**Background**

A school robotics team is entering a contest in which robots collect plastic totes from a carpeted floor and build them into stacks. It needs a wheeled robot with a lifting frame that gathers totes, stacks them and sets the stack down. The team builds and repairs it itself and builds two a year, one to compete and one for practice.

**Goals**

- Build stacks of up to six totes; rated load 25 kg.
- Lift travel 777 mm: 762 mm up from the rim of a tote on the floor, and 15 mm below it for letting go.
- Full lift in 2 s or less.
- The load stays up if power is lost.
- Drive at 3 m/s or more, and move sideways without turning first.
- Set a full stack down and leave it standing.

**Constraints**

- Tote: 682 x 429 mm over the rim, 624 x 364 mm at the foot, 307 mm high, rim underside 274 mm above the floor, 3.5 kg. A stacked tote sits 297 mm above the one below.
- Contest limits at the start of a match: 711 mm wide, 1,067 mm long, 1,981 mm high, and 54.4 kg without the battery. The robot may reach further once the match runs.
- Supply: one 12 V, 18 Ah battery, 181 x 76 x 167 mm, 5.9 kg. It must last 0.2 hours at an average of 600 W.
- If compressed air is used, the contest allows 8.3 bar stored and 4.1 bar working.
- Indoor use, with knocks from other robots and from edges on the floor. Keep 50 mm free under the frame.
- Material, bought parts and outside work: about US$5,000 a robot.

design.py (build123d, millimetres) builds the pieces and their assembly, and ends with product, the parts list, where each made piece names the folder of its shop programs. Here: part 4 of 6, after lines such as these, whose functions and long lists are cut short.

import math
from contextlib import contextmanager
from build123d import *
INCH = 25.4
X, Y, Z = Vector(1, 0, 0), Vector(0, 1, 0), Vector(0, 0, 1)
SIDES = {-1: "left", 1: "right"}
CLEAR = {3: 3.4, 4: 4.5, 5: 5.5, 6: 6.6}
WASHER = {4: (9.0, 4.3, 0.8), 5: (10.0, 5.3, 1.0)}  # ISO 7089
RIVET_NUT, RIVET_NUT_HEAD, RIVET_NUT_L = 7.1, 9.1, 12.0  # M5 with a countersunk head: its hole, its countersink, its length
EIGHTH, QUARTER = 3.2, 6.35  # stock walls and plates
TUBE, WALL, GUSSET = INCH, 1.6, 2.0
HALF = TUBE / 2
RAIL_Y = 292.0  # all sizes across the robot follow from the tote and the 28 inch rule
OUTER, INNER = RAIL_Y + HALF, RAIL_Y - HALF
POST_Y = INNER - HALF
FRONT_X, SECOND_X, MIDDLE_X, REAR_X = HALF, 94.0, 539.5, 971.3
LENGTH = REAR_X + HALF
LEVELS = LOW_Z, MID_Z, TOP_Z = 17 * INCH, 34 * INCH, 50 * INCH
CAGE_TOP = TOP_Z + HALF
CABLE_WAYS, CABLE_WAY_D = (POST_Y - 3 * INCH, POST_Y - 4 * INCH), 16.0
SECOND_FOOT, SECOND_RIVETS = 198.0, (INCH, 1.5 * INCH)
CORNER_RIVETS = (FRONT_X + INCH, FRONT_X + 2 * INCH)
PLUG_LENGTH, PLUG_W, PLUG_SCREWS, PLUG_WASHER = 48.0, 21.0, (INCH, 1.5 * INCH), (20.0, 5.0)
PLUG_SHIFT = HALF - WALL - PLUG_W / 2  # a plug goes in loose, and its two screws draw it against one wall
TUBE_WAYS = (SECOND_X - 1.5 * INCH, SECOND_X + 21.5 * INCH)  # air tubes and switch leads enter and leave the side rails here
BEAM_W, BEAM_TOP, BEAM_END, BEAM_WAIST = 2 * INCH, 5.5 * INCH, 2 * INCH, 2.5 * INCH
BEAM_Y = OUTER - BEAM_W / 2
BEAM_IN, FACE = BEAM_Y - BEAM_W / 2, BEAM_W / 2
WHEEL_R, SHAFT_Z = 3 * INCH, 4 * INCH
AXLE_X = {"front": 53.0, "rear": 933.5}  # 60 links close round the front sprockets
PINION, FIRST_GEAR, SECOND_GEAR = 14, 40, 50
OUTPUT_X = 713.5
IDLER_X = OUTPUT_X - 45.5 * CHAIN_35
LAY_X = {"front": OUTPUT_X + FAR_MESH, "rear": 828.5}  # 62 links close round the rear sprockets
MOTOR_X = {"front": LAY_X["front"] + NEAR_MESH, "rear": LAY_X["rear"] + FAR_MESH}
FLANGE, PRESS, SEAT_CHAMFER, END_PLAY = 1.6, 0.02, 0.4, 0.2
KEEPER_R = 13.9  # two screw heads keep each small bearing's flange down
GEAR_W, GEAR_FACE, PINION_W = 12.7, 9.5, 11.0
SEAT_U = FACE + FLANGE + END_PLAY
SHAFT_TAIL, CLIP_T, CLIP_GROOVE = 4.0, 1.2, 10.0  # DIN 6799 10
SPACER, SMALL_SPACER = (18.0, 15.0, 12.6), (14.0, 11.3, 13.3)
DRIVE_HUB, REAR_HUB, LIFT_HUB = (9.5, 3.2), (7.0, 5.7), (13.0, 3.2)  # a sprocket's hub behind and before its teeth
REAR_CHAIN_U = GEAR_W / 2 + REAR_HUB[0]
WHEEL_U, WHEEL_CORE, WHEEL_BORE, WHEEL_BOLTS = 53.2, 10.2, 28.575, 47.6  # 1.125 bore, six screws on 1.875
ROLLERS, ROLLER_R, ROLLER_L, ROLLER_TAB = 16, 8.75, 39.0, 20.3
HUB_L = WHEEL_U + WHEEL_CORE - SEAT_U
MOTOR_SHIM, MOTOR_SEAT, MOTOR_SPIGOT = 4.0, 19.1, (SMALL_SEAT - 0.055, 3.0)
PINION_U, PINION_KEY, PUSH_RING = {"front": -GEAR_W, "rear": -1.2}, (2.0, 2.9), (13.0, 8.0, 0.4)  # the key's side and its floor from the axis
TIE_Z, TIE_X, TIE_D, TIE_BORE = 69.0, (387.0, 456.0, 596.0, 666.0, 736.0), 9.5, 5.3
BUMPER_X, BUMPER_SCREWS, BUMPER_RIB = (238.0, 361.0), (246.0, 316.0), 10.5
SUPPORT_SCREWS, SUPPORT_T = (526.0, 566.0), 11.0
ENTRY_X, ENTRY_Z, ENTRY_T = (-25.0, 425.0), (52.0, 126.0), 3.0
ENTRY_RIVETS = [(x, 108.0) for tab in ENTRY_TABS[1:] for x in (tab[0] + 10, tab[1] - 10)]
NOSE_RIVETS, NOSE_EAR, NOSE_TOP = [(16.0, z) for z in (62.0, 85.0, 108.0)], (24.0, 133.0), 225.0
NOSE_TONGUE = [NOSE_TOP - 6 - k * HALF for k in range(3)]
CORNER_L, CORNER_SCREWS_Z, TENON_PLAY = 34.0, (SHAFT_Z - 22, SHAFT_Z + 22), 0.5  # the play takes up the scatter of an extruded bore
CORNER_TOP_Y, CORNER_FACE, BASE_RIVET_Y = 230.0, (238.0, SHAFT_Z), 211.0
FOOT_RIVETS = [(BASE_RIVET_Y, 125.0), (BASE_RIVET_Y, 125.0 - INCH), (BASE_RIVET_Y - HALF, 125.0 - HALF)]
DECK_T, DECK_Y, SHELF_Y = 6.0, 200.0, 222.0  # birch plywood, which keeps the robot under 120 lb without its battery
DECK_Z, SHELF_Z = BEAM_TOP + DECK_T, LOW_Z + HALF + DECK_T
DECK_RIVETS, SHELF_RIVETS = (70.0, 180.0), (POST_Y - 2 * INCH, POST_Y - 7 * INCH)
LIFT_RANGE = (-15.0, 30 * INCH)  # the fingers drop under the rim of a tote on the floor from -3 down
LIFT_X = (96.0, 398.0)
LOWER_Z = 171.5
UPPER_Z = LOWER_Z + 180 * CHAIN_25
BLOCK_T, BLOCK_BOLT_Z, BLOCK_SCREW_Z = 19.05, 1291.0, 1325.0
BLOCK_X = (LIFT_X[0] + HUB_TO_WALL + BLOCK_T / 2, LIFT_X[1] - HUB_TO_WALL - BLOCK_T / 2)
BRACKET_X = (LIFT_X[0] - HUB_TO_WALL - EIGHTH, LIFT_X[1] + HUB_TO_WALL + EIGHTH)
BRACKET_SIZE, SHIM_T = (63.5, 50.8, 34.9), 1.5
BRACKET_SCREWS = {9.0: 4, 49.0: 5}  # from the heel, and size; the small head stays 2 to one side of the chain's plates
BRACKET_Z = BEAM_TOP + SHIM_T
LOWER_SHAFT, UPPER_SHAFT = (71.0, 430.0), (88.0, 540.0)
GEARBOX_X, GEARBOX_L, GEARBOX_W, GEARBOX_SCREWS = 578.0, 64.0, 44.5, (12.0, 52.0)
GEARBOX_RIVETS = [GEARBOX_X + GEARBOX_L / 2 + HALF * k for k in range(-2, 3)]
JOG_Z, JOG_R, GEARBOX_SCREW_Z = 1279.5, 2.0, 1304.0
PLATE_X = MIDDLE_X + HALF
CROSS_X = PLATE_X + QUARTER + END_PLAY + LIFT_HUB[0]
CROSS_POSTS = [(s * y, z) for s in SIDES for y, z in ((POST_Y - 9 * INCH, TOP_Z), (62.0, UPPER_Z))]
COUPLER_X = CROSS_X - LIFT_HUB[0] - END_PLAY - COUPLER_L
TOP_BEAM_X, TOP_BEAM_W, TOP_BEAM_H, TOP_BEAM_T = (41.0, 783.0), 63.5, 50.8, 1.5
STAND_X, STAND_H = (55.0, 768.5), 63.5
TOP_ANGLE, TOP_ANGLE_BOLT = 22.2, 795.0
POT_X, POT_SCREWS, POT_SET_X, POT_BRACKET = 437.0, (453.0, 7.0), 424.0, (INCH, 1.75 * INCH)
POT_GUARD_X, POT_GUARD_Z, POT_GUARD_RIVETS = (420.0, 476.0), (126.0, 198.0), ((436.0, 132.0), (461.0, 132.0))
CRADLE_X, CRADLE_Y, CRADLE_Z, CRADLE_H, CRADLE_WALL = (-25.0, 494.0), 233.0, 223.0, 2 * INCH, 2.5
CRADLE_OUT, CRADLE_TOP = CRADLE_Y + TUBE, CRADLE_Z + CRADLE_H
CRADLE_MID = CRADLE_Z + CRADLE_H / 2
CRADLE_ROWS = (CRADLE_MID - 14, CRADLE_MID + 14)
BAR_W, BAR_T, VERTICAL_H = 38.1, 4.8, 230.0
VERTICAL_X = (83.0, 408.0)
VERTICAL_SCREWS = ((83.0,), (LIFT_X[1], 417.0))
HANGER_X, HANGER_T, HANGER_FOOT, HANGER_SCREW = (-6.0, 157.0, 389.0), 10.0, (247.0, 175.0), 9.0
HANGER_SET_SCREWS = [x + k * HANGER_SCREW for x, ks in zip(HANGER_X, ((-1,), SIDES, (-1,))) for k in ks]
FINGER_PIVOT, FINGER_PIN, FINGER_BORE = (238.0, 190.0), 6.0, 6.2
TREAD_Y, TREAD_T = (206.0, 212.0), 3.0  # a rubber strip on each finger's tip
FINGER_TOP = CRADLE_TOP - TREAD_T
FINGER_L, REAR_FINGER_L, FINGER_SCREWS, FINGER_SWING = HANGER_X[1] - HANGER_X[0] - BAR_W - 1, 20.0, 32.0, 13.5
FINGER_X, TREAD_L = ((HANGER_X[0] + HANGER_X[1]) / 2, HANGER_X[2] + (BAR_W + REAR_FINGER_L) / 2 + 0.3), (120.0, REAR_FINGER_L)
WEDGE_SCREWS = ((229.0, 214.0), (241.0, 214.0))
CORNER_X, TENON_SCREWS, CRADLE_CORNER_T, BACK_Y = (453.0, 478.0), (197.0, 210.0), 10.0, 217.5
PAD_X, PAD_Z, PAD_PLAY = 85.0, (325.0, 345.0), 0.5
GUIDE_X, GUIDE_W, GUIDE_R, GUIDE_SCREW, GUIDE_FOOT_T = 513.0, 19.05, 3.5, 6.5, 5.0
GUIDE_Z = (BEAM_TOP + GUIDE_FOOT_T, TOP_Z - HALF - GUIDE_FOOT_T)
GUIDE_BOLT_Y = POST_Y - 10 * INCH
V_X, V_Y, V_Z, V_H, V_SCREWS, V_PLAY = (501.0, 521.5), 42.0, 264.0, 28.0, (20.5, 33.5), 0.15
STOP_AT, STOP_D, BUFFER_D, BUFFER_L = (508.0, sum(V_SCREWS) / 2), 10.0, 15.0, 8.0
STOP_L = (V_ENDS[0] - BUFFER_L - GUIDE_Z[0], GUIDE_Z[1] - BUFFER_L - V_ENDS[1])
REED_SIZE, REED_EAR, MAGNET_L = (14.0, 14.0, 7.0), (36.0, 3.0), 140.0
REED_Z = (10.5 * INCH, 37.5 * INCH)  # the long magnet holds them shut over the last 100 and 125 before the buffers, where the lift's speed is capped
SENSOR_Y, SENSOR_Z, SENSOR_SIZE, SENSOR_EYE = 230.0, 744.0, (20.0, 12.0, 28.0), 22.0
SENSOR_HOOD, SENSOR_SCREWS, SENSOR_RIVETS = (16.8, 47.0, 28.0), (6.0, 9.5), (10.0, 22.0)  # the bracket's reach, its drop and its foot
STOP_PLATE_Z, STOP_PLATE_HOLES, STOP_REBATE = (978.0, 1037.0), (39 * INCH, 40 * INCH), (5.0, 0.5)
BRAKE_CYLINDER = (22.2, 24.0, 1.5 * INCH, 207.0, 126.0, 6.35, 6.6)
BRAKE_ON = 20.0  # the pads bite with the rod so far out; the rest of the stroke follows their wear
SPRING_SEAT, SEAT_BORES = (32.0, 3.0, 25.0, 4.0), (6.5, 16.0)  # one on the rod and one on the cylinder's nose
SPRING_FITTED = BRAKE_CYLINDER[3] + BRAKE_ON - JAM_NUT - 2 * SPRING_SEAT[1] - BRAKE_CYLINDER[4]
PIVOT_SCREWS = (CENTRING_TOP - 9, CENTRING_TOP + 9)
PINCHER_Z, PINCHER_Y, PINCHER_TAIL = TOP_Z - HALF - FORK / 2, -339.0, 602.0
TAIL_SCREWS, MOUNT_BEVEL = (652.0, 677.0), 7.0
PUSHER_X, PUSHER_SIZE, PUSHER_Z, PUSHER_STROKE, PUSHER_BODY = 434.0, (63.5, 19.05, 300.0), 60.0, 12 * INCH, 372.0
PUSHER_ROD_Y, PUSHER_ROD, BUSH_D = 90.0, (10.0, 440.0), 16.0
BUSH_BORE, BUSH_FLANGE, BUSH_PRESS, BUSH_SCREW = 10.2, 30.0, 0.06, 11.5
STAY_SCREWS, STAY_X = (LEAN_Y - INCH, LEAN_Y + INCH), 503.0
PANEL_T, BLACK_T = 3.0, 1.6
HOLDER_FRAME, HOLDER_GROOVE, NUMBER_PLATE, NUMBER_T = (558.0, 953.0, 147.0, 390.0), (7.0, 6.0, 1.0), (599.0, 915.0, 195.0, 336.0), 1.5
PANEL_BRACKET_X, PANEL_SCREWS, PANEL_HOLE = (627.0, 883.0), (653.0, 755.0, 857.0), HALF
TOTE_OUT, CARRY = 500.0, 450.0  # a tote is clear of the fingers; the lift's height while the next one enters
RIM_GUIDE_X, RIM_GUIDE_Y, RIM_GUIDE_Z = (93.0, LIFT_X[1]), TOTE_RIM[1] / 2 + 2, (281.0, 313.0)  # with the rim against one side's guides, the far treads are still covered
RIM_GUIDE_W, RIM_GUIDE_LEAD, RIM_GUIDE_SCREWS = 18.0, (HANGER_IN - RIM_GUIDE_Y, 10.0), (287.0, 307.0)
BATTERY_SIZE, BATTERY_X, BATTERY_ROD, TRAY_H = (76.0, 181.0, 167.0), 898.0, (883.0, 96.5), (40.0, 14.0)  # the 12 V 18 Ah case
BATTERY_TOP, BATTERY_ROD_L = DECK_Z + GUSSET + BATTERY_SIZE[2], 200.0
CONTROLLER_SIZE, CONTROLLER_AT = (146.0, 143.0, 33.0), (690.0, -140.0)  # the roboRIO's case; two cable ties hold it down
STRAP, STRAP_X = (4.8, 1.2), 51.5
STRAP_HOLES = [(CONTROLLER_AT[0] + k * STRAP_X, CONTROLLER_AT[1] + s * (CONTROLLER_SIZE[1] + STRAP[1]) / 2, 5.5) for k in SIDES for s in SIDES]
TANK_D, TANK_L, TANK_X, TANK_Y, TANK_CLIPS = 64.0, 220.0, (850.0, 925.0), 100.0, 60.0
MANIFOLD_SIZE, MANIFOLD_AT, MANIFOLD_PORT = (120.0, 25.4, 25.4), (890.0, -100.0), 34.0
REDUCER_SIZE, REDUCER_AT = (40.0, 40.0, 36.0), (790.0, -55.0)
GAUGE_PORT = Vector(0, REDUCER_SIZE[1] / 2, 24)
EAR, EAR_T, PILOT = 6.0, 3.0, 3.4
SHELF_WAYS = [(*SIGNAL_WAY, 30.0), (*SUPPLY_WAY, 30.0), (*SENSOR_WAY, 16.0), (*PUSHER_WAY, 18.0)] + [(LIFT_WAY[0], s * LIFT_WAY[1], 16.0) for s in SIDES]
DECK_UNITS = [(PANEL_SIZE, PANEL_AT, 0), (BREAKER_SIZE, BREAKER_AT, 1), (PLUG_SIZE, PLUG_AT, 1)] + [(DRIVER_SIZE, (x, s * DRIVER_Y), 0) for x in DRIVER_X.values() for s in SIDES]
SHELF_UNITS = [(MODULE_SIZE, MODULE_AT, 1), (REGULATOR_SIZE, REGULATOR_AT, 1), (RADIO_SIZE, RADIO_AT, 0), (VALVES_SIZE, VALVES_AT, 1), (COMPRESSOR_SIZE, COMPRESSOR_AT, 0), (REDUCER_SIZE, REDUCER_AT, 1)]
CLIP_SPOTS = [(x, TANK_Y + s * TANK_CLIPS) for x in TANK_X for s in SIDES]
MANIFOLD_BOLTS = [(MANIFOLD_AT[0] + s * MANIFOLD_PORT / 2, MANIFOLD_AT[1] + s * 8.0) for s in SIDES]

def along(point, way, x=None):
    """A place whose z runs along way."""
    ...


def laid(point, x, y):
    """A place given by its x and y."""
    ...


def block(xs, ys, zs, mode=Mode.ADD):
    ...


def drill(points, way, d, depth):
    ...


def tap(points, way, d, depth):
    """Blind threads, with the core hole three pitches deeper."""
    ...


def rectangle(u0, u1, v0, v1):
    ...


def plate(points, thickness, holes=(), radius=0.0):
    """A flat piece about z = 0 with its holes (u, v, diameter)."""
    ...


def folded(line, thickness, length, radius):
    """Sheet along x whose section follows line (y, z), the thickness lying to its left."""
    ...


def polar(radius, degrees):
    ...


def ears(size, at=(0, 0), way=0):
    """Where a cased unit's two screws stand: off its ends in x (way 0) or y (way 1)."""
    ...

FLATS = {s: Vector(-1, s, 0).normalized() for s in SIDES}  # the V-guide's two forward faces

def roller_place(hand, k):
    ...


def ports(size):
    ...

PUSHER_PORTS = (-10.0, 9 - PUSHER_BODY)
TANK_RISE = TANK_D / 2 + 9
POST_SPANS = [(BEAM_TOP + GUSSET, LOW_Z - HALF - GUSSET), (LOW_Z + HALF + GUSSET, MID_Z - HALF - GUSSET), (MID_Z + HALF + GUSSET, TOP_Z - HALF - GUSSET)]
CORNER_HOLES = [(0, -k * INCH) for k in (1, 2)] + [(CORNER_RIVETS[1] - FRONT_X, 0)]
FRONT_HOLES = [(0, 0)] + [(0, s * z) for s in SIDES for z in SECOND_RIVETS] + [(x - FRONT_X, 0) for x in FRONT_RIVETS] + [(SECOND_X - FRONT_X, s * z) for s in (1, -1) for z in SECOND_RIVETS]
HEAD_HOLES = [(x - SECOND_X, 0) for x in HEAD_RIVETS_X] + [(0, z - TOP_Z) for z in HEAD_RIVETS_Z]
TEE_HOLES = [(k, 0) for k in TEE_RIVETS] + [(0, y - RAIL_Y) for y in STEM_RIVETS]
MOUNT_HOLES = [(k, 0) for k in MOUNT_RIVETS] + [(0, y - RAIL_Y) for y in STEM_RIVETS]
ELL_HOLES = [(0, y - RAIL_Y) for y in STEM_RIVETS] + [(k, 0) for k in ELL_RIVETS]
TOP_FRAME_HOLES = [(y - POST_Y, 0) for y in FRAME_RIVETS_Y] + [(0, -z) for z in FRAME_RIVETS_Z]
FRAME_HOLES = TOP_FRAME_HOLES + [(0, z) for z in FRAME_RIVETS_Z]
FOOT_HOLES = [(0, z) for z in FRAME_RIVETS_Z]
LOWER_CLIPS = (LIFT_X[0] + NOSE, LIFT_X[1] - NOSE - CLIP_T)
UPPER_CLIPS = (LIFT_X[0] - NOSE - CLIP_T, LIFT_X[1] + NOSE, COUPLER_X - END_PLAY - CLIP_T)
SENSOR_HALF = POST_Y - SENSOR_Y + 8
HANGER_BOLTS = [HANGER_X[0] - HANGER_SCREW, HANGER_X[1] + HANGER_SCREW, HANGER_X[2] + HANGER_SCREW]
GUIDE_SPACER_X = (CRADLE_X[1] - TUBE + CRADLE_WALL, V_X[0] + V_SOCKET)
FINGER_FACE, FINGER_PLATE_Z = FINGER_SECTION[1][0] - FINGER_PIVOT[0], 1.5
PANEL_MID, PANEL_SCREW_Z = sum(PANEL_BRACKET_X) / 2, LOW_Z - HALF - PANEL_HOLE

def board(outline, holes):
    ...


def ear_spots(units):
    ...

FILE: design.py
def make_upper_board():
    rivets = [(x, s * y) for x in (MIDDLE_X, REAR_X) for s in SIDES for y in SHELF_RIVETS]
    return board(rectangle(MIDDLE_X - HALF, LENGTH, -SHELF_Y, SHELF_Y), [(*p, CLEAR[4]) for p in rivets + ear_spots(SHELF_UNITS) + CLIP_SPOTS + MANIFOLD_BOLTS] + SHELF_WAYS + STRAP_HOLES)


TRAY_L, TRAY_HALF = 2 * BATTERY_ROD[1] + 13, BATTERY_SIZE[0] / 2 + 1 + GUSSET
TRAY_LINE = [(-TRAY_HALF, TRAY_H[1]), (-TRAY_HALF, 0), (TRAY_HALF, 0), (TRAY_HALF, TRAY_H[0])]


def make_battery_tray():
    """x runs across the robot, y forward. The battery comes out rearward over the low lip."""
    with BuildPart() as tray:
        folded(TRAY_LINE, GUSSET, TRAY_L, GUSSET)
        drill([(TRAY_L / 2 + s * BATTERY_ROD[1], BATTERY_X - BATTERY_ROD[0], 0) for s in SIDES], Z, CLEAR[5], GUSSET)
    return tray.part


def make_battery_bar():
    """Of plastic, so that it cannot short the poles."""
    with BuildPart() as bar:
        half = BATTERY_ROD[1] + 9
        plate(rectangle(-HALF, HALF, -half, half), DECK_T, [(0, s * BATTERY_ROD[1], CLEAR[5]) for s in SIDES], 4)
    return bar.part


def make_air_manifold():
    """One gallery, a port at each end and three on top."""
    with BuildPart() as manifold:
        length, wide, high = MANIFOLD_SIZE
        block((-length / 2, length / 2), (-wide / 2, wide / 2), (0, high))
        drill([(-length / 2, 0, high / 2)], X, 8, length)
        for s in SIDES:
            tap([(s * length / 2, 0, high / 2)], -X * s, 10, 8)
        tap([(k * MANIFOLD_PORT, 0, high) for k in (-1, 0, 1)], -Z, 10, 8)
        drill([(x - MANIFOLD_AT[0], y - MANIFOLD_AT[1], 0) for x, y in MANIFOLD_BOLTS], Z, CLEAR[4], high)
    return manifold.part


# ---------------------------------------------------------------- Where each copy stands, in the order of assembly

places, bodies, joins, joints, couples, loops, stops, drives, springs, named = {}, {"frame": []}, [], [], [], [], [], [], [], {}
steps = [[]]


def copy(name, place, body="frame"):
    places.setdefault(name, []).append(place)
    bodies.setdefault(body, []).append(f"{name}-{len(places[name])}")
    return bodies[body][-1]


def step(names, way, travel=0.0, **words):
    """way: where they come from; a list of moves, from their place outward; or None for what the rest is built on."""
    moves = {"path": [tuple(v) for v in way]} if isinstance(way, list) else {"from": tuple(way), "travel": travel} if way else {}
    steps[-1].append({"put": names, **moves, **words})
    return names


def put(name, place, way, travel=30.0, body="frame"):
    return step([copy(name, place, body)], way, travel)[0]


@contextmanager
def aside(name, way, travel=0.0, **words):
    """What is put inside is built as a group, which then comes from way."""
    steps.append([])
    yield
    built = steps.pop()
    steps[-1].append({"group": name, "steps": built})
    step(["@" + name], way, travel, **words)


def fasten(name, points, way, travel, body="frame"):
    return step([copy(name, along(p, way), body) for p in points], way, travel)


def screws(kind, d, length, points, way, body="frame", lock=True, travel=0.0):
    """Heads on points, looking along way. Thread lock goes on all but those with a locknut, in plastic or against ABS."""
    return fasten(f"{kind} screw M{d}x{length}" + " with thread lock" * lock, points, way, travel or length + 2, body)


def bolts(kind, d, length, grip, points, way, travel=0.0):
    screws(kind, d, length, points, way, lock=False)
    fasten(f"Locknut M{d}", [Vector(p) - way * grip for p in points], -way, travel or length - grip + 2)


def board_nuts(d, points):
    """Under a plywood board, each on a washer."""
    fasten(f"Washer M{d}", points, -Z, 12)
    fasten(f"Locknut M{d}", [Vector(p) - Z * WASHER[d][2] for p in points], -Z, 12)


def board_bolts(kind, length, spots, z, high):
    """Through something so high that stands on a board at z."""
    screws(kind, 4, length, [(*p, z + high) for p in spots], Z, lock=False)
    board_nuts(4, [(*p, z - DECK_T) for p in spots])


def sleeves(d, points, way, host, body="frame"):
    """Pressed into the tube host, whose face at points looks along way."""
    name, wall = (f"Crush sleeve M{d}", WALL) if body == "frame" else ("Cradle sleeve", CRADLE_WALL)
    joins.extend([part, host, "press"] for part in fasten(name, [Vector(p) - way * (TUBE - wall) for p in points], way, TUBE, body))


def rivet_nuts(grip, points, way, body="frame"):
    fasten(f"Rivet nut M5, grip {grip:g}", points, way, RIVET_NUT_L + 2, body)


def rivets(grip, points, way, body="frame"):
    fasten(f"Rivet 4x{round(grip, 1):g}", points, way, grip + 6, body)


def riveted(name, point, x, y, out, holes, grip=GUSSET + WALL, path=None):
    """A gusset on the face at point that looks along out."""
    put(name, laid(Vector(point) + out * (GUSSET / 2), x, y), path or out, 12)
    rivets(grip, [Vector(point) + out * GUSSET + x * u + y * v for u, v in holes], out)


def clip(size, point, axis, way, body):
    """An E-clip that stands on point and is pushed on from way."""
    return put(f"Retaining clip {size} mm", along(point, axis, axis.cross(way)), way, 2.2 * size, body)


def pinned(grip, point, way, side, body="frame"):
    """A clevis pin with its head on point, and its clip."""
    pin = fasten(f"Clevis pin {grip:g} mm", [point], way, grip + 4, body)[0]
    clip(5, Vector(point) - way * (grip + 0.02), -way, side, body)
    return pin


def bearing(size, point, way, x, body, seat):
    outer, inner = copy(f"{size} bearing outer", along(point, way, x)), copy(f"{size} bearing inner", along(point, way, x), body)
    step([outer, inner], way, 12)
    joins.append([outer, seat, "press"])


def joint(name, on, at, axis, kind="hinge", moves=None, **words):
    joints.append({"name": name, "type": kind, "on": on, "moves": moves or name, "at": tuple(Vector(at)), "axis": tuple(axis), **words})


def couple(follows, drive, follower, driver, **words):
    couples.append({"follows": follows, "drive": drive, "between": [follower, driver], **words})


def chain(name, place):
    return step([copy(name, place)], None, in_place="wound")[0]


def end_screw(point, way, body):
    fasten("End washer", [point], way, 10, body)
    screws("Button", 6, 12, [Vector(point) + way * 1.5], way, body)


def elbows(name, place, size, port, outlets, body):
    """A push-in elbow in each port of a cylinder, or a breather where it has no outlet; the elbows' mouths are kept for the air tubes."""
    way = (place * Pos(port)).position - place.position
    for k, (z, outlet) in enumerate(zip(size[1], outlets)):
        seat = (place * Pos(0, 0, z)).position + way * (size[0] / 2 - 0.45)
        if outlet is None:
            put("Breather", along(seat, way), way, 8, body)
        else:
            put("Elbow", along(seat, way, outlet), way, 8, body)
            named[name, k] = (body, seat + way * 6 + outlet * 12, outlet)


def fit_brake_spring(place, axis):
    """Over the rod's extension; the clevis, screwed on after it, squeezes it to length."""
    start, end = (place * Pos(0, 0, BRAKE_CYLINDER[4] + SPRING_SEAT[1] + k) for k in (0, SPRING_FITTED))
    put("Nose seat", start * Rot(180, 0, 0), axis, 90, "brake barrel")
    spring = put("Brake spring", start, axis, 90, "brake barrel")
    put("Spring seat", end, axis, 25, "brake rod")
    put("Brake clevis", place * Pos(0, 0, BRAKE_ON), axis, 16, "brake rod")
    springs.append({"copy": spring, "from": ["brake barrel", tuple(start.position)], "to": ["brake rod", tuple(end.position)]})


def cylinder(name, piece, size, place, port, outlets, way, out=0.0, **words):
    """A pivoted cylinder, its rod drawn out so far. Gives its two parts, the place of its clevis pin and its axis."""
    pivot, pin = place.position, (place * Pos(X)).position - place.position
    axis = (place * Pos(Z)).position - pivot
    with aside(f"{name} cylinder", way, 50, **words):
        parts = step([copy(f"{piece} cylinder", place, f"{name} barrel"), copy(f"{piece} piston rod", place * Pos(0, 0, out), f"{name} rod")], None)
        elbows(name, place, (size[1], ports(size)), port, outlets, f"{name} barrel")
        if size == BRAKE_CYLINDER:
            fit_brake_spring(place, axis)
    joint(f"{name} barrel", "frame", pivot, pin)
    return parts, pivot + axis * (size[3] + out), axis


def air_drive(name, parts, on, moves, at, axis, size, speed, out=0, **words):
    span = [-out, round(size[2] - out, 1)]
    joint(name, on, at, axis, "slide", moves, range=span, **words)
    stops.extend({"joint": name, "at": end, "between": parts[::-1]} for end in span)
    force = round(0.41 * math.pi / 4 * (size[0] ** 2 - (size[5] ** 2 if size == BRAKE_CYLINDER else 0)))  # the push at 4.1 bar, or the brake's pull; rated lies under the pull as well
    drives.append({"joint": name, "by": parts, "rated": round(0.85 * force), "peak": force, "speed": speed})


def build_base():
    members = {MIDDLE_X: "Middle base tube", REAR_X: "Rear base tube"}
    named["beam", -1] = put("Main beam left", Pos(0, -BEAM_Y, 0), None)
    for x, name in members.items():
        with aside(name.lower(), Y, 40):
            member = put(name, laid((x, -BEAM_IN, SHAFT_Z), Y, -X), None)
            for s in SIDES:
                put("Corner block", laid((x, s * BEAM_IN, SHAFT_Z), -Y * s, Z), Y * s, CORNER_L + 4)
            if x == MIDDLE_X:
                rivet_nuts(EIGHTH, [(x, s * GUIDE_BOLT_Y, BEAM_TOP) for s in SIDES], Z)
                for s in SIDES:
                    joins.append([put("Pusher bush", along((x - HALF, s * PUSHER_ROD_Y, SHAFT_Z), X), -X, 32), member, "press"])
                screws("Button", 3, 8, [(x - HALF - 3, s * PUSHER_ROD_Y, SHAFT_Z + BUSH_SCREW) for s in SIDES], -X)
                place = along((PLATE_X, 0, SHAFT_Z), -X, -Y)
                parts = step([copy("Pusher cylinder", place), copy("Pusher piston rod", place, "pusher")], X, 130)
                fasten("Nose nut", [(PLATE_X - EIGHTH, 0, SHAFT_Z)], -X, 125)
                elbows("pusher", place, (20.8, PUSHER_PORTS), X, (X, -X), "frame")
                air_drive("pusher", parts, "frame", "pusher", (MIDDLE_X, 0, SHAFT_Z), -X, (19.05, 0, PUSHER_STROKE), 300, after={"tote": TOTE_OUT})
    named["beam", 1] = put("Main beam right", Pos(0, BEAM_Y, 0), Y, 40)
    with aside("pusher angle", -X, PUSHER_ROD[1]):
        named["pusher"] = put("Pusher angle", Pos(PUSHER_X, 0, PUSHER_Z), None, body="pusher")
        for s in SIDES:
            put("Pusher rod", along((PUSHER_X + EIGHTH, s * PUSHER_ROD_Y, SHAFT_Z), X), X, 10, "pusher")
        screws("Button", 6, 12, [(PUSHER_X, s * PUSHER_ROD_Y, SHAFT_Z) for s in SIDES], -X, "pusher")
    screws("Button", 6, 12, [(PUSHER_X, 0, SHAFT_Z)], -X, "pusher")
    for s in SIDES:
        out, wall = Y * s, s * (BEAM_IN + EIGHTH)
        screws("Cap", 5, 12, [(x, wall, z) for x in members for z in CORNER_SCREWS_Z], out, travel=BEAM_W + 14)
        for x, way in ((MIDDLE_X, X), (REAR_X, -X)):
            riveted("Base gusset", (x, s * RAIL_Y, BEAM_TOP), way, out, Z, [(0, BASE_RIVET_Y - RAIL_Y)], GUSSET + EIGHTH)
            bolts("Cap", 5, 12, GUSSET + EIGHTH, [Vector(x, s * RAIL_Y, BEAM_TOP + GUSSET) + way * (k * INCH) for k in range(3)], Z, 100)
            screws("Button", 5, 16, [(x, s * CORNER_TOP_Y, BEAM_TOP + GUSSET)], Z)
        put("Beam support", laid((MIDDLE_X, s * BEAM_Y, TIE_Z), X, out), -Z)
        screws("Button", 5, 12, [(SUPPORT_SCREWS[0], s * OUTER, TIE_Z)], out)
        screws("Button", 5, 12, [(SUPPORT_SCREWS[1], s * BEAM_IN, TIE_Z)], -out)
        riveted("Under gusset", (MIDDLE_X, s * BEAM_Y, BEAM_WAIST), X, out, -Z, [(0, BASE_RIVET_Y - BEAM_Y)], GUSSET + EIGHTH)
        screws("Button", 4, 12, [(MIDDLE_X + k * INCH, s * BEAM_Y, BEAM_WAIST - GUSSET) for k in (-1, 0, 1)], -Z)
        screws("Button", 5, 16, [(MIDDLE_X, s * CORNER_TOP_Y, BEAM_WAIST - GUSSET)], -Z)
        put("Post plug", laid((FRONT_X, s * (RAIL_Y - PLUG_SHIFT), BEAM_TOP), Z, X), Z)
        screws("Cap", 6, 16, [(FRONT_X, s * (RAIL_Y - PLUG_SHIFT), BEAM_TOP - EIGHTH)], -Z, travel=100)
        put(f"Nose gusset {SIDES[s]}", laid((0, s * BEAM_Y, ENTRY_Z[0]), Z, -Y), -X)
        rivets(EIGHTH + ENTRY_T, [(x, s * OUTER, z) for x, z in NOSE_RIVETS], out)
        put(f"Entry guide {SIDES[s]}", Pos(ENTRY_X[0], s * BEAM_IN, ENTRY_Z[1]), -out)
        for spots, grip in ((NOSE_RIVETS, EIGHTH + 2 * ENTRY_T), (ENTRY_RIVETS, EIGHTH + ENTRY_T)):
            rivets(grip, [(x, s * (BEAM_IN - ENTRY_T), z) for x, z in spots], -out)
        riveted("Pot guard", (POT_GUARD_X[0], s * OUTER, POT_GUARD_Z[0]), X, Z, out, [(x - POT_GUARD_X[0], z - POT_GUARD_Z[0]) for x, z in POT_GUARD_RIVETS], GUSSET + EIGHTH)


def build_drive(s):
    side, out, beam = SIDES[s], Y * s, named["beam", s]
    at = lambda x, u, z=SHAFT_Z: Vector(x, s * (BEAM_Y + u), z)
    on = lambda x, u, z=SHAFT_Z, way=1: along(at(x, u, z), out * way, X)
    wheel, lay, rotor = ({end: f"{end} {side} {what}" for end in AXLE_X} for what in ("wheel", "intermediate", "rotor"))
    idler, output = f"{side} idler", f"{side} output"
    shafts = {wheel["front"]: (AXLE_X["front"], WHEEL_R), idler: (IDLER_X, SHAFT_Z), output: (OUTPUT_X, SHAFT_Z), wheel["rear"]: (AXLE_X["rear"], WHEEL_R)}
    driven = {}
    for body, (x, z) in shafts.items():
        joint(body, "frame", at(x, 0, z), Y)
        for way in SIDES:
            bearing("Large", at(x, way * FACE, z), out * way, X, body, beam)
        rear = body == wheel["rear"]
        name, place = ("Rear wheel sprocket", on(x, REAR_CHAIN_U, z)) if rear else ("Output gear", on(x, 0)) if body == output else ("Front sprocket", on(x, GEAR_W / 2 - DRIVE_HUB[0], z, -1))
        with aside(f"{body} stack", -Z, 90):  # strung on a short dummy shaft
            driven[body] = put(name, place, None, body=body)
            put("Shaft spacer", on(x, 0.05 - GEAR_W / 2 if rear else GEAR_W / 2, z), -out if rear else out, 30, body)
            put("Shaft spacer", on(x, -GEAR_W / 2 - SPACER[2], z), -out, 30, body)
        put("Axle" if z == WHEEL_R else "Sprocket shaft", on(x, -SEAT_U - SHAFT_TAIL, z), out, 65, body)
        clip(10, at(x, -SEAT_U - CLIP_T, z), out, Z, body)
    first, second, beside = {}, {}, (GEAR_W + SMALL_SPACER[2]) / 2 + 0.05
    for end, x in LAY_X.items():
        body = lay[end]
        joint(body, "frame", at(x, 0), Y)
        bearing("Small", at(x, -FACE), -out, X, body, beam)
        if end == "front":
            first[end] = put("First gear", on(x, -GEAR_W), -Z, 90, body)
            second[end] = put("Second pinion", on(x, 0), [out * GEAR_W, -Z * 70], body=body)
            put("Small spacer", on(x, beside - SMALL_SPACER[2] / 2), -Z, 70, body)
        else:
            with aside(f"{body} stack", -Z, 90):
                first[end] = put("Rear gear", on(x, 0), None, body=body)
                put("Small spacer", on(x, -beside - SMALL_SPACER[2] / 2), -out, 10, body)
                second[end] = put("Small sprocket", on(x, REAR_CHAIN_U), out, 10, body)
        put("Intermediate shaft", on(x, 0), out, 60, body)
        bearing("Small", at(x, FACE), out, X, body, beam)
        for way in SIDES:
            screws("Button", 3, 6, [at(x, way * (FACE + FLANGE), SHAFT_Z + k * KEEPER_R) for k in SIDES], out * way)
    for end, x in MOTOR_X.items():
        face, u = -FACE - MOTOR_SHIM, PINION_U[end]
        with aside(f"{end} {side} motor", [-out * 34, -Z * 100]):
            motor = step([copy("Drive motor", on(x, face)), copy("Drive motor rotor", on(x, face), rotor[end])], None)
            put("Motor shim", on(x, face + MOTOR_SHIM / 2), out, 40)
            rings = [put("Push-on ring", on(x, u - PINION_W / 2 - PUSH_RING[2]), out, 30, rotor[end])]
            put("Pinion key", on(x, u), X, 10, rotor[end])
            pinion = put("Motor pinion", on(x, u), out, 30, rotor[end])
            rings.append(put("Push-on ring", on(x, u + PINION_W / 2), out, 20, rotor[end]))
        joins.extend([ring, motor[1], "clamp"] for ring in rings)
        fasten("Motor screw", [at(x, EIGHTH - FACE, SHAFT_Z + k * INCH) for k in SIDES], out, BEAM_W + 18)
        joint(rotor[end], "frame", at(x, face), Y)
        couple(rotor[end], lay[end], pinion, first[end], ratio=-(FIRST_GEAR if end == "front" else SECOND_GEAR) / PINION)
        # The peak is the motor's stall; the wheel slips on carpet at 9 N m and 50 A, and the thermal breakers bear the second that a start takes
        drives.append({"joint": wheel[end], "by": motor, "rated": 3.5, "peak": 21, "speed": 2650})
    flat = lambda x, u, z=SHAFT_Z: along(at(x, u, z), -Y, X)
    couple(idler, wheel["front"], driven[idler], driven[wheel["front"]], belt=chain("Front chain", flat(AXLE_X["front"], GEAR_W / 2 - DRIVE_HUB[0], WHEEL_R)))
    couple(lay["rear"], wheel["rear"], second["rear"], driven[wheel["rear"]], belt=chain("Rear chain", flat(LAY_X["rear"], REAR_CHAIN_U)))
    couple(lay["front"], output, second["front"], driven[output], ratio=-SECOND_GEAR / PINION)
    put("Chain bumper", Pos(BUMPER_X[0], s * BEAM_Y, BEAM_WAIST), -Z)
    for way in SIDES:
        screws("Button", 5, 14, [at(x, way * FACE, TIE_Z) for x in BUMPER_SCREWS], out * way, lock=False)  # a longer screw would stand out of the rib towards the chain
    step([copy("Beam spacer", on(x, EIGHTH - FACE, TIE_Z)) for x in TIE_X], -Z, 20)
    bolts("Button", 5, 60, BEAM_W, [at(x, FACE, TIE_Z) for x in TIE_X], out)
    outside = {}
    for body in (idler, output):
        outside[body] = put("Drive sprocket", on(shafts[body][0], SEAT_U + DRIVE_HUB[0]), out, 20, body)
        end_screw(at(shafts[body][0], SEAT_U + sum(DRIVE_HUB)), out, body)
    couple(output, idler, outside[output], outside[idler], belt=chain("Outside chain", flat(IDLER_X, SEAT_U + DRIVE_HUB[0])))
    for end, x in AXLE_X.items():
        hand, place = -s if end == "front" else s, along(at(x, WHEEL_U, WHEEL_R), out, Z)
        kind = "Left mecanum" if hand > 0 else "Right mecanum"  # from above the top rollers form an X
        with aside(wheel[end], out, 45):
            rollers = [copy(f"{kind} roller", place * roller_place(hand, k), wheel[end]) for k in range(ROLLERS)]
            step([copy(f"{kind} wheel", place, wheel[end]), *rollers], None)
            put("Wheel hub", on(x, SEAT_U, WHEEL_R), -out, 40, wheel[end])
            spots = [polar(WHEEL_BOLTS / 2, 60 * k) for k in range(6)]
            screws("Cap", 5, 30, [at(x + u, WHEEL_U + WHEEL_CORE, WHEEL_R + v) for u, v in spots], out, wheel[end])
        end_screw(at(x, SEAT_U + HUB_L, WHEEL_R), out, wheel[end])
        named.setdefault("wheels", []).append([wheel[end], *rollers])


def unit(name, size, at, way, z):
    put(name, Pos(*at, z), Z, size[2] + 10)
    board_bolts("Button", 16, ears(size, at, way), z, EAR_T)


def build_deck():
    rods = lambda z: [(BATTERY_ROD[0], s * BATTERY_ROD[1], z) for s in SIDES]
    with aside("deck", Z, 40):
        put("Electronics board", Pos(MIDDLE_X, 0, DECK_Z - DECK_T / 2), None)
        for name, spec in zip(["Power panel", "Main breaker", "Battery plug"] + ["Motor controller"] * 6, DECK_UNITS):
            unit(name, *spec, DECK_Z)
        put("Battery tray", laid((BATTERY_X, -TRAY_L / 2, DECK_Z), Y, -X), Z)
        fasten("Battery rod", rods(BATTERY_TOP + 18), Z, 30)
        board_nuts(5, rods(BEAM_TOP))
        fasten("Locknut M5", rods(DECK_Z + GUSSET), Z, BATTERY_ROD_L)
    rivets(DECK_T + EIGHTH, [(x, s * y, DECK_Z) for x in (MIDDLE_X, REAR_X) for s in SIDES for y in DECK_RIVETS], Z)


def build_battery():
    put("Battery", Pos(BATTERY_X, 0, DECK_Z + GUSSET), [Z * TRAY_H[1], X * 140])
    put("Battery bar", Pos(BATTERY_ROD[0], 0, BATTERY_TOP + DECK_T / 2), [Z * 20, X * 120])
    fasten("Wing nut", [(BATTERY_ROD[0], s * BATTERY_ROD[1], BATTERY_TOP + DECK_T) for s in SIDES], Z, 20)


def build_lower_shafts():
    for s, side in SIDES.items():
        body, at = f"{side} lower shaft", lambda x, z=LOWER_Z: Vector(x, s * RAIL_Y, z)
        joint(body, "frame", at(LIFT_X[0]), X)
        for end, way in enumerate((X, -X)):
            put("Bracket shim", along(at(BRACKET_X[end], BEAM_TOP + SHIM_T / 2), Z, way), Z)
            with aside(f"{side} shaft bracket {end + 1}", Z, 30):
                bracket = put("Shaft bracket", along(at(BRACKET_X[end], BRACKET_Z), Z, way), None)
                bearing("Large", at(BRACKET_X[end]) + way * EIGHTH, way, Y, body, bracket)
            for k, d in BRACKET_SCREWS.items():
                bolts("Button", d, 16, 2 * EIGHTH + SHIM_T, [at(BRACKET_X[end], BRACKET_Z + EIGHTH) + way * k], Z, 100)
            named[body, end] = put("Lift sprocket", along(at(LIFT_X[end]), way, Y), Z, 50, body)
        put("Lower lift shaft", along(at(LOWER_SHAFT[0]), X, Y), X, 365, body)
        for x in LOWER_CLIPS:
            clip(10, at(x), X, Z, body)
    body, y = "left lower shaft", -RAIL_Y
    put("Pot bracket", Pos(POT_X, y, BEAM_TOP), Z)
    screws("Button", 3, 8, [(POT_SCREWS[0], y + 1 + s * POT_SCREWS[1], BEAM_TOP + EIGHTH) for s in SIDES], Z)
    place = along((POT_X + EIGHTH, y, LOWER_Z), -X, Z)
    put("Pot nut", along((POT_X, y, LOWER_Z), -X), Z, 30)
    step([copy("Height potentiometer", place), copy("Potentiometer shaft", place, body)], X, 30)
    screws("Set", 3, 3, [(POT_SET_X, y, LOWER_Z + 3.175 + 3)], Z, body)


def build_shelf():
    with aside("shelf", Z, 60):
        shelf = put("Upper board", Pos(MIDDLE_X, 0, SHELF_Z - DECK_T / 2), None)
        controller = put("Robot controller", Pos(*CONTROLLER_AT, SHELF_Z), Z)
        for k in SIDES:
            tie = step([copy("Cable tie", Pos(CONTROLLER_AT[0] + k * STRAP_X, CONTROLLER_AT[1], SHELF_Z))], None, in_place="tied")[0]
            joins.extend([tie, part, "tie"] for part in (controller, shelf))
        for name, spec in zip(["Pneumatic module", "Voltage module", "Wireless bridge", "Solenoid valves", "Compressor", "Pressure regulator"], SHELF_UNITS):
            unit(name, *spec, SHELF_Z)
        put("Pressure gauge", along(Vector(*REDUCER_AT, SHELF_Z) + GAUGE_PORT, Y, X), Y, 12)
        for x in TANK_X:
            spots = [p for p in CLIP_SPOTS if p[0] == x]
            clips = step([copy("Tank clip", Pos(*p, SHELF_Z)) for p in spots], Z, 20)
            board_bolts("Button", 16, spots, SHELF_Z, EAR_T)
            tank = put("Air tank", along((x, TANK_Y, SHELF_Z + TANK_RISE), Y), Y, TANK_L)
            joins.extend([tank, c, "clamp"] for c in clips)
        (x, y), (length, _, high) = MANIFOLD_AT, MANIFOLD_SIZE
        put("Air manifold", Pos(x, y, SHELF_Z), Z)
        board_bolts("Cap", 40, MANIFOLD_BOLTS, SHELF_Z, high)
        for s in SIDES:
            fasten("Straight fitting", [(x + s * length / 2, y, SHELF_Z + high / 2)], X * s, 10)
        for k, name in enumerate(("Vent valve", "Pressure gauge", "Pressure switch")):  # in this order each has room to be screwed in
            put(name, Pos(x + (1 - k) * MANIFOLD_PORT, y, SHELF_Z + high), Z, 12)
    rivets(DECK_T + WALL, [(x, s * y, SHELF_Z) for x in (MIDDLE_X, REAR_X) for s in SIDES for y in SHELF_RIVETS], Z)


def build_side_panel(s):
    out = Y * s
    put("Panel bracket", along((PANEL_MID, s * INNER, LOW_Z - HALF), -Z, out), -Z)
    rivets(EIGHTH + WALL, [(x, s * RAIL_Y, LOW_Z - HALF - EIGHTH) for x in PANEL_SCREWS[::2]], -Z)
    panel = put("Side panel", laid((PANEL_MID, s * (INNER - PANEL_T / 2), POST_SPANS[0][0]), X, Z), -out)
    screws("Button", 3, 6, [(x, s * (INNER - PANEL_T), PANEL_SCREW_Z) for x in PANEL_SCREWS], -out, lock=False)
    holder = put("Plate holder", along((sum(HOLDER_FRAME[:2]) / 2, s * (INNER + PANEL_T / 2), sum(HOLDER_FRAME[2:]) / 2), out, X), out)
    number = put("Number plate", laid((NUMBER_PLATE[0], s * (INNER + PANEL_T + NUMBER_T / 2), NUMBER_PLATE[2]), X, Z), out)
    joins.extend([[holder, panel, "glue"], [number, holder, "glue"]])  # double-sided foam tape, drawn without its thickness


def hang_lower_guide_upright(s):
    """It hangs on a plug that a screw draws up against the low rail, so that the rail takes its side load."""
    out, top = Y * s, Vector(SECOND_X, s * (RAIL_Y + PLUG_SHIFT), LOW_Z - HALF)
    with aside(f"{SIDES[s]} lower guide upright", out, 30):
        put("Lower guide upright", laid((SECOND_X, s * RAIL_Y, SECOND_FOOT), Z, out), None)
        put("Post plug", laid(top, -Z, X), Z, PLUG_LENGTH + 4)
        screws("Button", 4, 20, [(SECOND_X, s * OUTER, top.Z - PLUG_SCREWS[1])], out)
    put("Plug washer", Pos(top + Z * (TUBE + PLUG_WASHER[1] / 2)), Z)
    screws("Cap", 6, 45, [top + Z * (TUBE + PLUG_WASHER[1])], Z)


def build_level(z):
    """Two rails and two cross tubes."""
    top = z == TOP_Z
    rail = lambda s, way: put(f"Top rail {SIDES[s]}" if top else "Side rail", laid((TUBE, s * RAIL_Y, z), X, Y * s), way)
    named["rail", -1] = rail(-1, None)
    named["cross tube"] = put("Top cross tube" if top else "Cross tube", laid((MIDDLE_X, -INNER, z), Y, -X), Z)
    put("Cross tube", laid((REAR_X, -INNER, z), Y, -X), Z)
    named["rail", 1] = rail(1, Z)
    for s in SIDES:
        for x, name, holes in ((MIDDLE_X, *(("Pincher mount", MOUNT_HOLES) if top else ("Tee gusset", TEE_HOLES))), (REAR_X, "Ell gusset", ELL_HOLES[:-1] if top else ELL_HOLES)):
            for way in (Z, -Z):
                riveted(name, Vector(x, s * RAIL_Y, z) + way * HALF, X, Y * s, way, holes)
        if z == LOW_Z:
            sleeves(6, [(SECOND_X, s * (RAIL_Y + PLUG_SHIFT), z + s * HALF)], Z * s, named["rail", s])
            build_side_panel(s)
    if top:
        both, member = lambda *ys: [s * y for s in SIDES for y in ys], named["cross tube"]
        sleeves(4, [(MIDDLE_X - HALF, y, z) for y in both(*STAY_SCREWS)], -X, member)
        sleeves(4, [(PLATE_X, y, z) for y in both(CROSS_POSTS[-2][0])], X, member)
        sleeves(5, [(MIDDLE_X, y, z - HALF) for y in both(GUIDE_BOLT_Y)], -Z, member)
        sleeves(5, [(x, -RAIL_Y, z - HALF) for x in TAIL_SCREWS], -Z, named["rail", -1])
        for s in SIDES:
            sleeves(4, [(CORNER_RIVETS[0], s * OUTER, z)], Y * s, named["rail", s])
            sleeves(5, [(x, s * RAIL_Y, CAGE_TOP) for x in (*STAND_X, TOP_ANGLE_BOLT)], Z, named["rail", s])
    else:
        joins.append([put("Guide standoff", along((PLATE_X - WALL, 0, z), -X), -X), named["cross tube"], "press"])

def build_sensors():
    for s in SIDES:
        place = laid((MIDDLE_X - HALF, s * SENSOR_Y, SENSOR_Z), Y, -X)
        with aside(f"{SIDES[s]} cradle sensor", -X, 30):
            put("Sensor bracket", place * Pos(-SENSOR_HALF, 0, 0), None)
            put("Cradle sensor", place, -Z)
            screws("Button", 3, 8, [(place * Pos(k * SENSOR_SCREWS[0], SENSOR_SCREWS[1], GUSSET)).position for k in SIDES], Z)
        rivets(GUSSET + WALL, [(MIDDLE_X - HALF - GUSSET, s * POST_Y, SENSOR_Z + k) for k in SENSOR_RIVETS], -X)
    for z in REED_Z:
        put("Lift end switch", along((FRONT_X, -INNER, z), Y, Z), Y)
        rivets(REED_EAR[1] + WALL, [(FRONT_X, REED_EAR[1] - INNER, z + k * HALF) for k in SIDES], Y)
    fasten("Cable grommet", [(x, -INNER, LOW_Z) for x in TUBE_WAYS], Y, 6)


def build_cage():
    upright = lambda name, x, y, z, s: put(name, laid((x, s * y, z), Z, Y * s), Z, 60)
    for s in SIDES:
        with aside(f"{SIDES[s]} front upright", Z, 100):
            member = put("Front upright", laid((FRONT_X, s * RAIL_Y, BEAM_TOP), Z, Y * s), None)
            sleeves(4, [(FRONT_X, s * OUTER, z) for z in (*PIVOT_SCREWS, *STOP_PLATE_HOLES, TOP_Z)], Y * s, member)
        screws("Button", 4, 20, [(FRONT_X, s * INNER, BEAM_TOP + k) for k in PLUG_SCREWS], -Y * s)
        rivets(ENTRY_T + WALL, [(-ENTRY_T, s * RAIL_Y, z) for z in NOSE_TONGUE], -X)
    for bay, (z, word) in enumerate(zip(LEVELS, ("Lower", "Middle", "Upper"))):
        for s in SIDES:
            for x in (MIDDLE_X, REAR_X):
                upright(f"{word} post", x, POST_Y, POST_SPANS[bay][0], s)
            if bay:
                upright(f"{word} guide upright", SECOND_X, RAIL_Y, LEVELS[bay - 1] + HALF, s)
        with aside(f"{word.lower()} level", Z, CAGE_TOP - z + 20):
            build_level(z)
        if not bay:
            build_shelf()
            for s in SIDES:
                hang_lower_guide_upright(s)
    for way in (Z, -Z):
        fasten("Cable grommet", [Vector(MIDDLE_X, s * y, MID_Z) + way * HALF for s in SIDES for y in CABLE_WAYS], way, 6)
    for s in SIDES:
        out = Y * s
        fasten("Cable grommet", [(x, s * INNER, MID_Z) for x in TUBE_WAYS], -out, 6)
        riveted("Front gusset", (FRONT_X, s * OUTER, LOW_Z), X, Z, out, FRONT_HOLES[:-2])
        screws("Button", 4, 20, [(SECOND_X, s * (OUTER + GUSSET), LOW_Z - HALF - PLUG_SCREWS[0])], out)
        riveted("Front gusset", (FRONT_X, s * OUTER, MID_Z), X, Z, out, FRONT_HOLES)
        riveted("Corner gusset", (FRONT_X, s * OUTER, TOP_Z), X, Z, out, CORNER_HOLES)
        riveted("Head gusset", (SECOND_X, s * INNER, TOP_Z), X, Z, -out, HEAD_HOLES)
        for x, way in ((MIDDLE_X - HALF, -X), (REAR_X + HALF, X)):
            riveted("Foot gusset", (x, s * POST_Y, BEAM_TOP), out, Z, way, FOOT_HOLES, path=[way * 12, Z * 80, -out * 120])
            rivets(GUSSET + EIGHTH, [Vector(x, s * y, z) + way * GUSSET for y, z in FOOT_RIVETS], way)
            screws("Button", 5, 16, [Vector(x, s * CORNER_FACE[0], CORNER_FACE[1]) + way * GUSSET], way)
            for z in LEVELS[:2]:
                riveted("Frame gusset", (x, s * POST_Y, z), out, Z, way, FRAME_HOLES)
        for x, way in ((MIDDLE_X - HALF, -X), (REAR_X - HALF, -X), (REAR_X + HALF, X)):
            riveted("Top frame gusset", (x, s * POST_Y, TOP_Z), out, Z, way, TOP_FRAME_HOLES, path=[-out * 45, way * 12])
    put("Top angle", Pos(TOP_BEAM_X[1] + 0.5, 0, CAGE_TOP), Z)
    bolts("Button", 5, 35, TUBE + WALL, [(TOP_ANGLE_BOLT, s * RAIL_Y, CAGE_TOP + WALL) for s in SIDES], Z)
    build_sensors()


def build_guide():
    """The V-guide slides down between the cradle's blocks, and takes its feet and stops."""
    put("V guide", along((GUIDE_X, 0, GUIDE_Z[0]), Z, FLATS[1]), Z, 140)
    for end, (z, way, word) in enumerate(zip(GUIDE_Z, (-Z, Z), ("Lower", "Upper"))):
        feet = [Vector(STOP_AT[0], s * STOP_AT[1], z) for s in SIDES]
        with aside(f"{word.lower()} stop", way, STOP_L[end] + 20):
            put("Guide foot", Pos(Vector(MIDDLE_X, 0, z) + way * (GUIDE_FOOT_T / 2)), None)
            fasten(f"{word} stop post", feet, -way, 10)
            screws("Button", 4, 14, [p + way * GUIDE_FOOT_T for p in feet], way)
            named["buffers", end] = fasten("Lift buffer", [p - way * STOP_L[end] for p in feet], -way, 12)
        screws("Button", 4, 14, [Vector(GUIDE_X, s * GUIDE_SCREW, z) + way * GUIDE_FOOT_T for s in SIDES], way)


def build_cradle():
    y, z = FINGER_PIVOT
    with aside("cradle", -X, 560):
        put("Cradle back", laid((CRADLE_X[1] - HALF, -BACK_Y, CRADLE_MID), Y, -X), None, body="cradle")
        for s in SIDES:
            fasten("Guide spacer", [(GUIDE_SPACER_X[0], s * k, V_Z) for k in V_SCREWS], X, TUBE, "cradle")
            screws("Button", 5, 12, [(CRADLE_X[1] - TUBE, s * k, V_Z) for k in V_SCREWS], -X, "cradle")
            named["V-block", s] = put("V block", laid((GUIDE_X, 0, V_Z), X, Y * s), X, 20, "cradle")
            screws("Countersunk", 5, 16, [(V_X[1], s * k, V_Z) for k in V_SCREWS], X, "cradle")
        for s, side in SIDES.items():
            out, rows = Y * s, lambda xs, y: [(x, s * y, row) for x in xs for row in CRADLE_ROWS]
            put("Cradle corner", laid((CRADLE_X[1], s * CRADLE_Y, CRADLE_MID), X, out), out, 40, "cradle")
            screws("Button", 5, 12, [(CRADLE_X[1], s * k, CRADLE_MID) for k in TENON_SCREWS], X, "cradle")
            with aside(f"{side} cradle side", out, 30):
                named["cradle", s] = put("Cradle side", laid((CRADLE_X[0], s * (CRADLE_Y + HALF), CRADLE_MID), X, out), None, body="cradle")
                rivet_nuts(CRADLE_WALL, rows([xs[-1] for xs in VERTICAL_SCREWS], CRADLE_OUT), out, "cradle")
                sleeves(5, rows([*HANGER_BOLTS, *CORNER_X], CRADLE_Y), -out, named["cradle", s], "cradle")
            for end, word in enumerate(("Front", "Rear")):
                put(f"{word} vertical", laid((VERTICAL_X[end], s * (CRADLE_OUT + BAR_T / 2), CRADLE_Z), X, Z), out, 30, "cradle")
            screws("Button", 5, 16, rows([xs[-1] for xs in VERTICAL_SCREWS], CRADLE_OUT + BAR_T), out, "cradle")
            for x in HANGER_X:
                put("Finger hanger", along((x, s * y, z), Z, X * s), -Z, 60, "cradle")
            screws("Button", 5, 35, rows([*HANGER_BOLTS[:2], *CORNER_X], CRADLE_OUT), out, "cradle")
            screws("Button", 5, 40, rows(HANGER_BOLTS[2:], CRADLE_OUT + BAR_T), out, "cradle")
            front, rear = FINGER_X
            for word, name, x in (("front", f"Cradle finger {side}", front), ("rear", "Rear finger", rear)):
                body = f"{side} {word} finger"
                part = put(name, along((x, s * y, z), Z, X * s), -out, 60, body)
                joins.append([put(f"{word.title()} tread", Pos(x, s * sum(TREAD_Y) / 2, FINGER_TOP), Z, 10, body), part, "glue"])
                joint(body, "cradle", (x, s * y, z), -X * s, range=[0, FINGER_SWING], holds_by="load", after={"tote": TOTE_OUT})
                stops.append({"joint": body, "at": 0, "between": [part, named["cradle", s]]})
                named.setdefault("fingers", []).append(part)
            body = f"{side} front finger"
            put("Finger plate", laid((front, s * (y + FINGER_FACE + PANEL_T / 2), z + FINGER_PLATE_Z), X, Z), out, 20, body)
            fasten("Tapping screw", [(front + k * FINGER_SCREWS, s * (y + FINGER_FACE + PANEL_T), z + FINGER_PLATE_Z) for k in SIDES], out, 15, body)
            for x, way in ((HANGER_X[0], X), (HANGER_X[1], -X)):
                put("Finger dowel", along(Vector(x, s * y, z) - way * (BAR_W / 2 - 1), way), -way, 55, "cradle")
            fasten("Finger pin", [(rear + REAR_FINGER_L / 2 + 0.2, s * y, z)], X, 62, "cradle")
            screws("Set", 4, 6, [(x, s * HANGER_FOOT[0], z) for x in HANGER_SET_SCREWS], out, "cradle")
            nose = HANGER_X[0] - BAR_W / 2
            put("Wedge", Pos(nose, s * (WEDGE_SCREWS[0][0] + WEDGE_SCREWS[1][0]) / 2, WEDGE_SCREWS[0][1]), -X, 20, "cradle")
            screws("Cap", 4, 16, [(nose - 8, s * u, v) for u, v in WEDGE_SCREWS], -X, "cradle")
            put("Slide pad", laid((PAD_X, s * (CRADLE_OUT + BAR_T), sum(PAD_Z) / 2), -Z * s, out), out, 20, "cradle")
            screws("Button", 4, 14, [(PAD_X, s * CRADLE_OUT, k) for k in PAD_Z], -out, "cradle", lock=False)
            for end, x in enumerate(RIM_GUIDE_X):
                with aside(f"{side} rim guide {end + 1}", -out, 20):
                    guide = put("Rim guide", along((x, s * CRADLE_OUT, 0), Z, X * s), None, body="cradle")
                    joins.extend([insert, guide, "press"] for insert in fasten("Insert M4", [(x, s * CRADLE_OUT, k) for k in RIM_GUIDE_SCREWS], out, 10, "cradle"))
            screws("Button", 4, 12, [(x, s * (CRADLE_OUT + BAR_T), k) for x in RIM_GUIDE_X for k in RIM_GUIDE_SCREWS], out, "cradle")
        put("Switch magnet", along((FRONT_X, -CRADLE_OUT, CRADLE_MID), -Y, Z), -Y, 10, "cradle")
        rivets(REED_EAR[1] + CRADLE_WALL, [(FRONT_X, -CRADLE_OUT - REED_EAR[1], CRADLE_MID + k * HALF) for k in SIDES], -Y, "cradle")
        build_guide()
    screws("Button", 5, 16, [(MIDDLE_X, s * GUIDE_BOLT_Y, GUIDE_Z[0]) for s in SIDES], Z, travel=260)
    bolts("Button", 5, 40, GUIDE_FOOT_T + TUBE, [(MIDDLE_X, s * GUIDE_BOLT_Y, GUIDE_Z[1]) for s in SIDES], -Z)
    step([copy("Button screw M5x40 with thread lock", along((PLATE_X, 0, k), X)) for k in LEVELS[:2]], [X * 45, -Z * 30, X * (REAR_X - MIDDLE_X)])
    joint("lift", "frame", (GUIDE_X, 0, V_Z), Z, "slide", "cradle", range=list(LIFT_RANGE))
    stops.extend({"joint": "lift", "at": at, "between": [named["V-block", s], buffer]} for end, at in enumerate(LIFT_RANGE) for s, buffer in zip(SIDES, named["buffers", end]))


def build_upper_shafts():
    put("Cylinder mount", Pos(PINCHER_TAIL, PINCHER_Y, PINCHER_Z), -Z)
    screws("Button", 5, 35, [(x, -RAIL_Y, CAGE_TOP) for x in TAIL_SCREWS], Z)
    for s, side in SIDES.items():
        out, body = Y * s, f"{side} upper shaft"
        at = lambda x, z=UPPER_Z: Vector(x, s * RAIL_Y, z)
        joint(body, "frame", at(LIFT_X[0]), X)
        for end, way in enumerate((X, -X)):
            x = BLOCK_X[end]
            with aside(f"{side} bearing block {end + 1}", Z, 30):
                seat = put("Bearing block", along(at(x), X, Y), None)
                bearing("Large", at(x) - way * (BLOCK_T / 2), -way, Y, body, seat)
            for face in (out, -out):
                riveted("Bearing gusset", at(x, TOP_Z) + face * HALF, way, Z, face, [(k * HALF, 0) for k in (1, 3)])
            bolts("Button", 4, 35, TUBE + 2 * GUSSET, [at(x, BLOCK_BOLT_Z) + out * (HALF + GUSSET)], out)
        put("Upper lift shaft", along(at(UPPER_SHAFT[0]), X, Y), -X, 460, body)
        for end, way in enumerate((-X, X)):
            named[body, end] = put("Lift sprocket", along(at(LIFT_X[end]), way, Y), way, 160 if end else 30, body)
        for x in UPPER_CLIPS:
            clip(10, at(x), X, Z, body)
        put("Coupler", along(at(COUPLER_X), X, Y), X, 20, body)
        with aside(f"{side} gearmotor", X, 30):
            named["gearmotor", s] = step([copy("Lift gearmotor", along(at(GEARBOX_X), -X, Z)), copy("Gearmotor shaft", along(at(GEARBOX_X), -X, Y), body)], None)
            put("Gearbox spacer", along(at(CROSS_X + LIFT_HUB[1]), X), -X, 40, body)
            named[body, 2] = put("Cross sprocket", along(at(CROSS_X), X, Y), -X, 40, body)
        for face in (out, -out):
            way = face.cross(Z)
            put("Gearbox gusset", laid(at(GEARBOX_X + GEARBOX_L / 2, TOP_Z) + face * HALF - way * (GEARBOX_L / 2), way, face), face, 12)
            rivets(GUSSET + WALL, [at(x, TOP_Z) + face * (HALF + GUSSET) for x in GEARBOX_RIVETS[::2]], face)
            screws("Button", 5, 8, [at(GEARBOX_X + k, GEARBOX_SCREW_Z) + face * (GEARBOX_W / 2 + GUSSET) for k in GEARBOX_SCREWS], face)
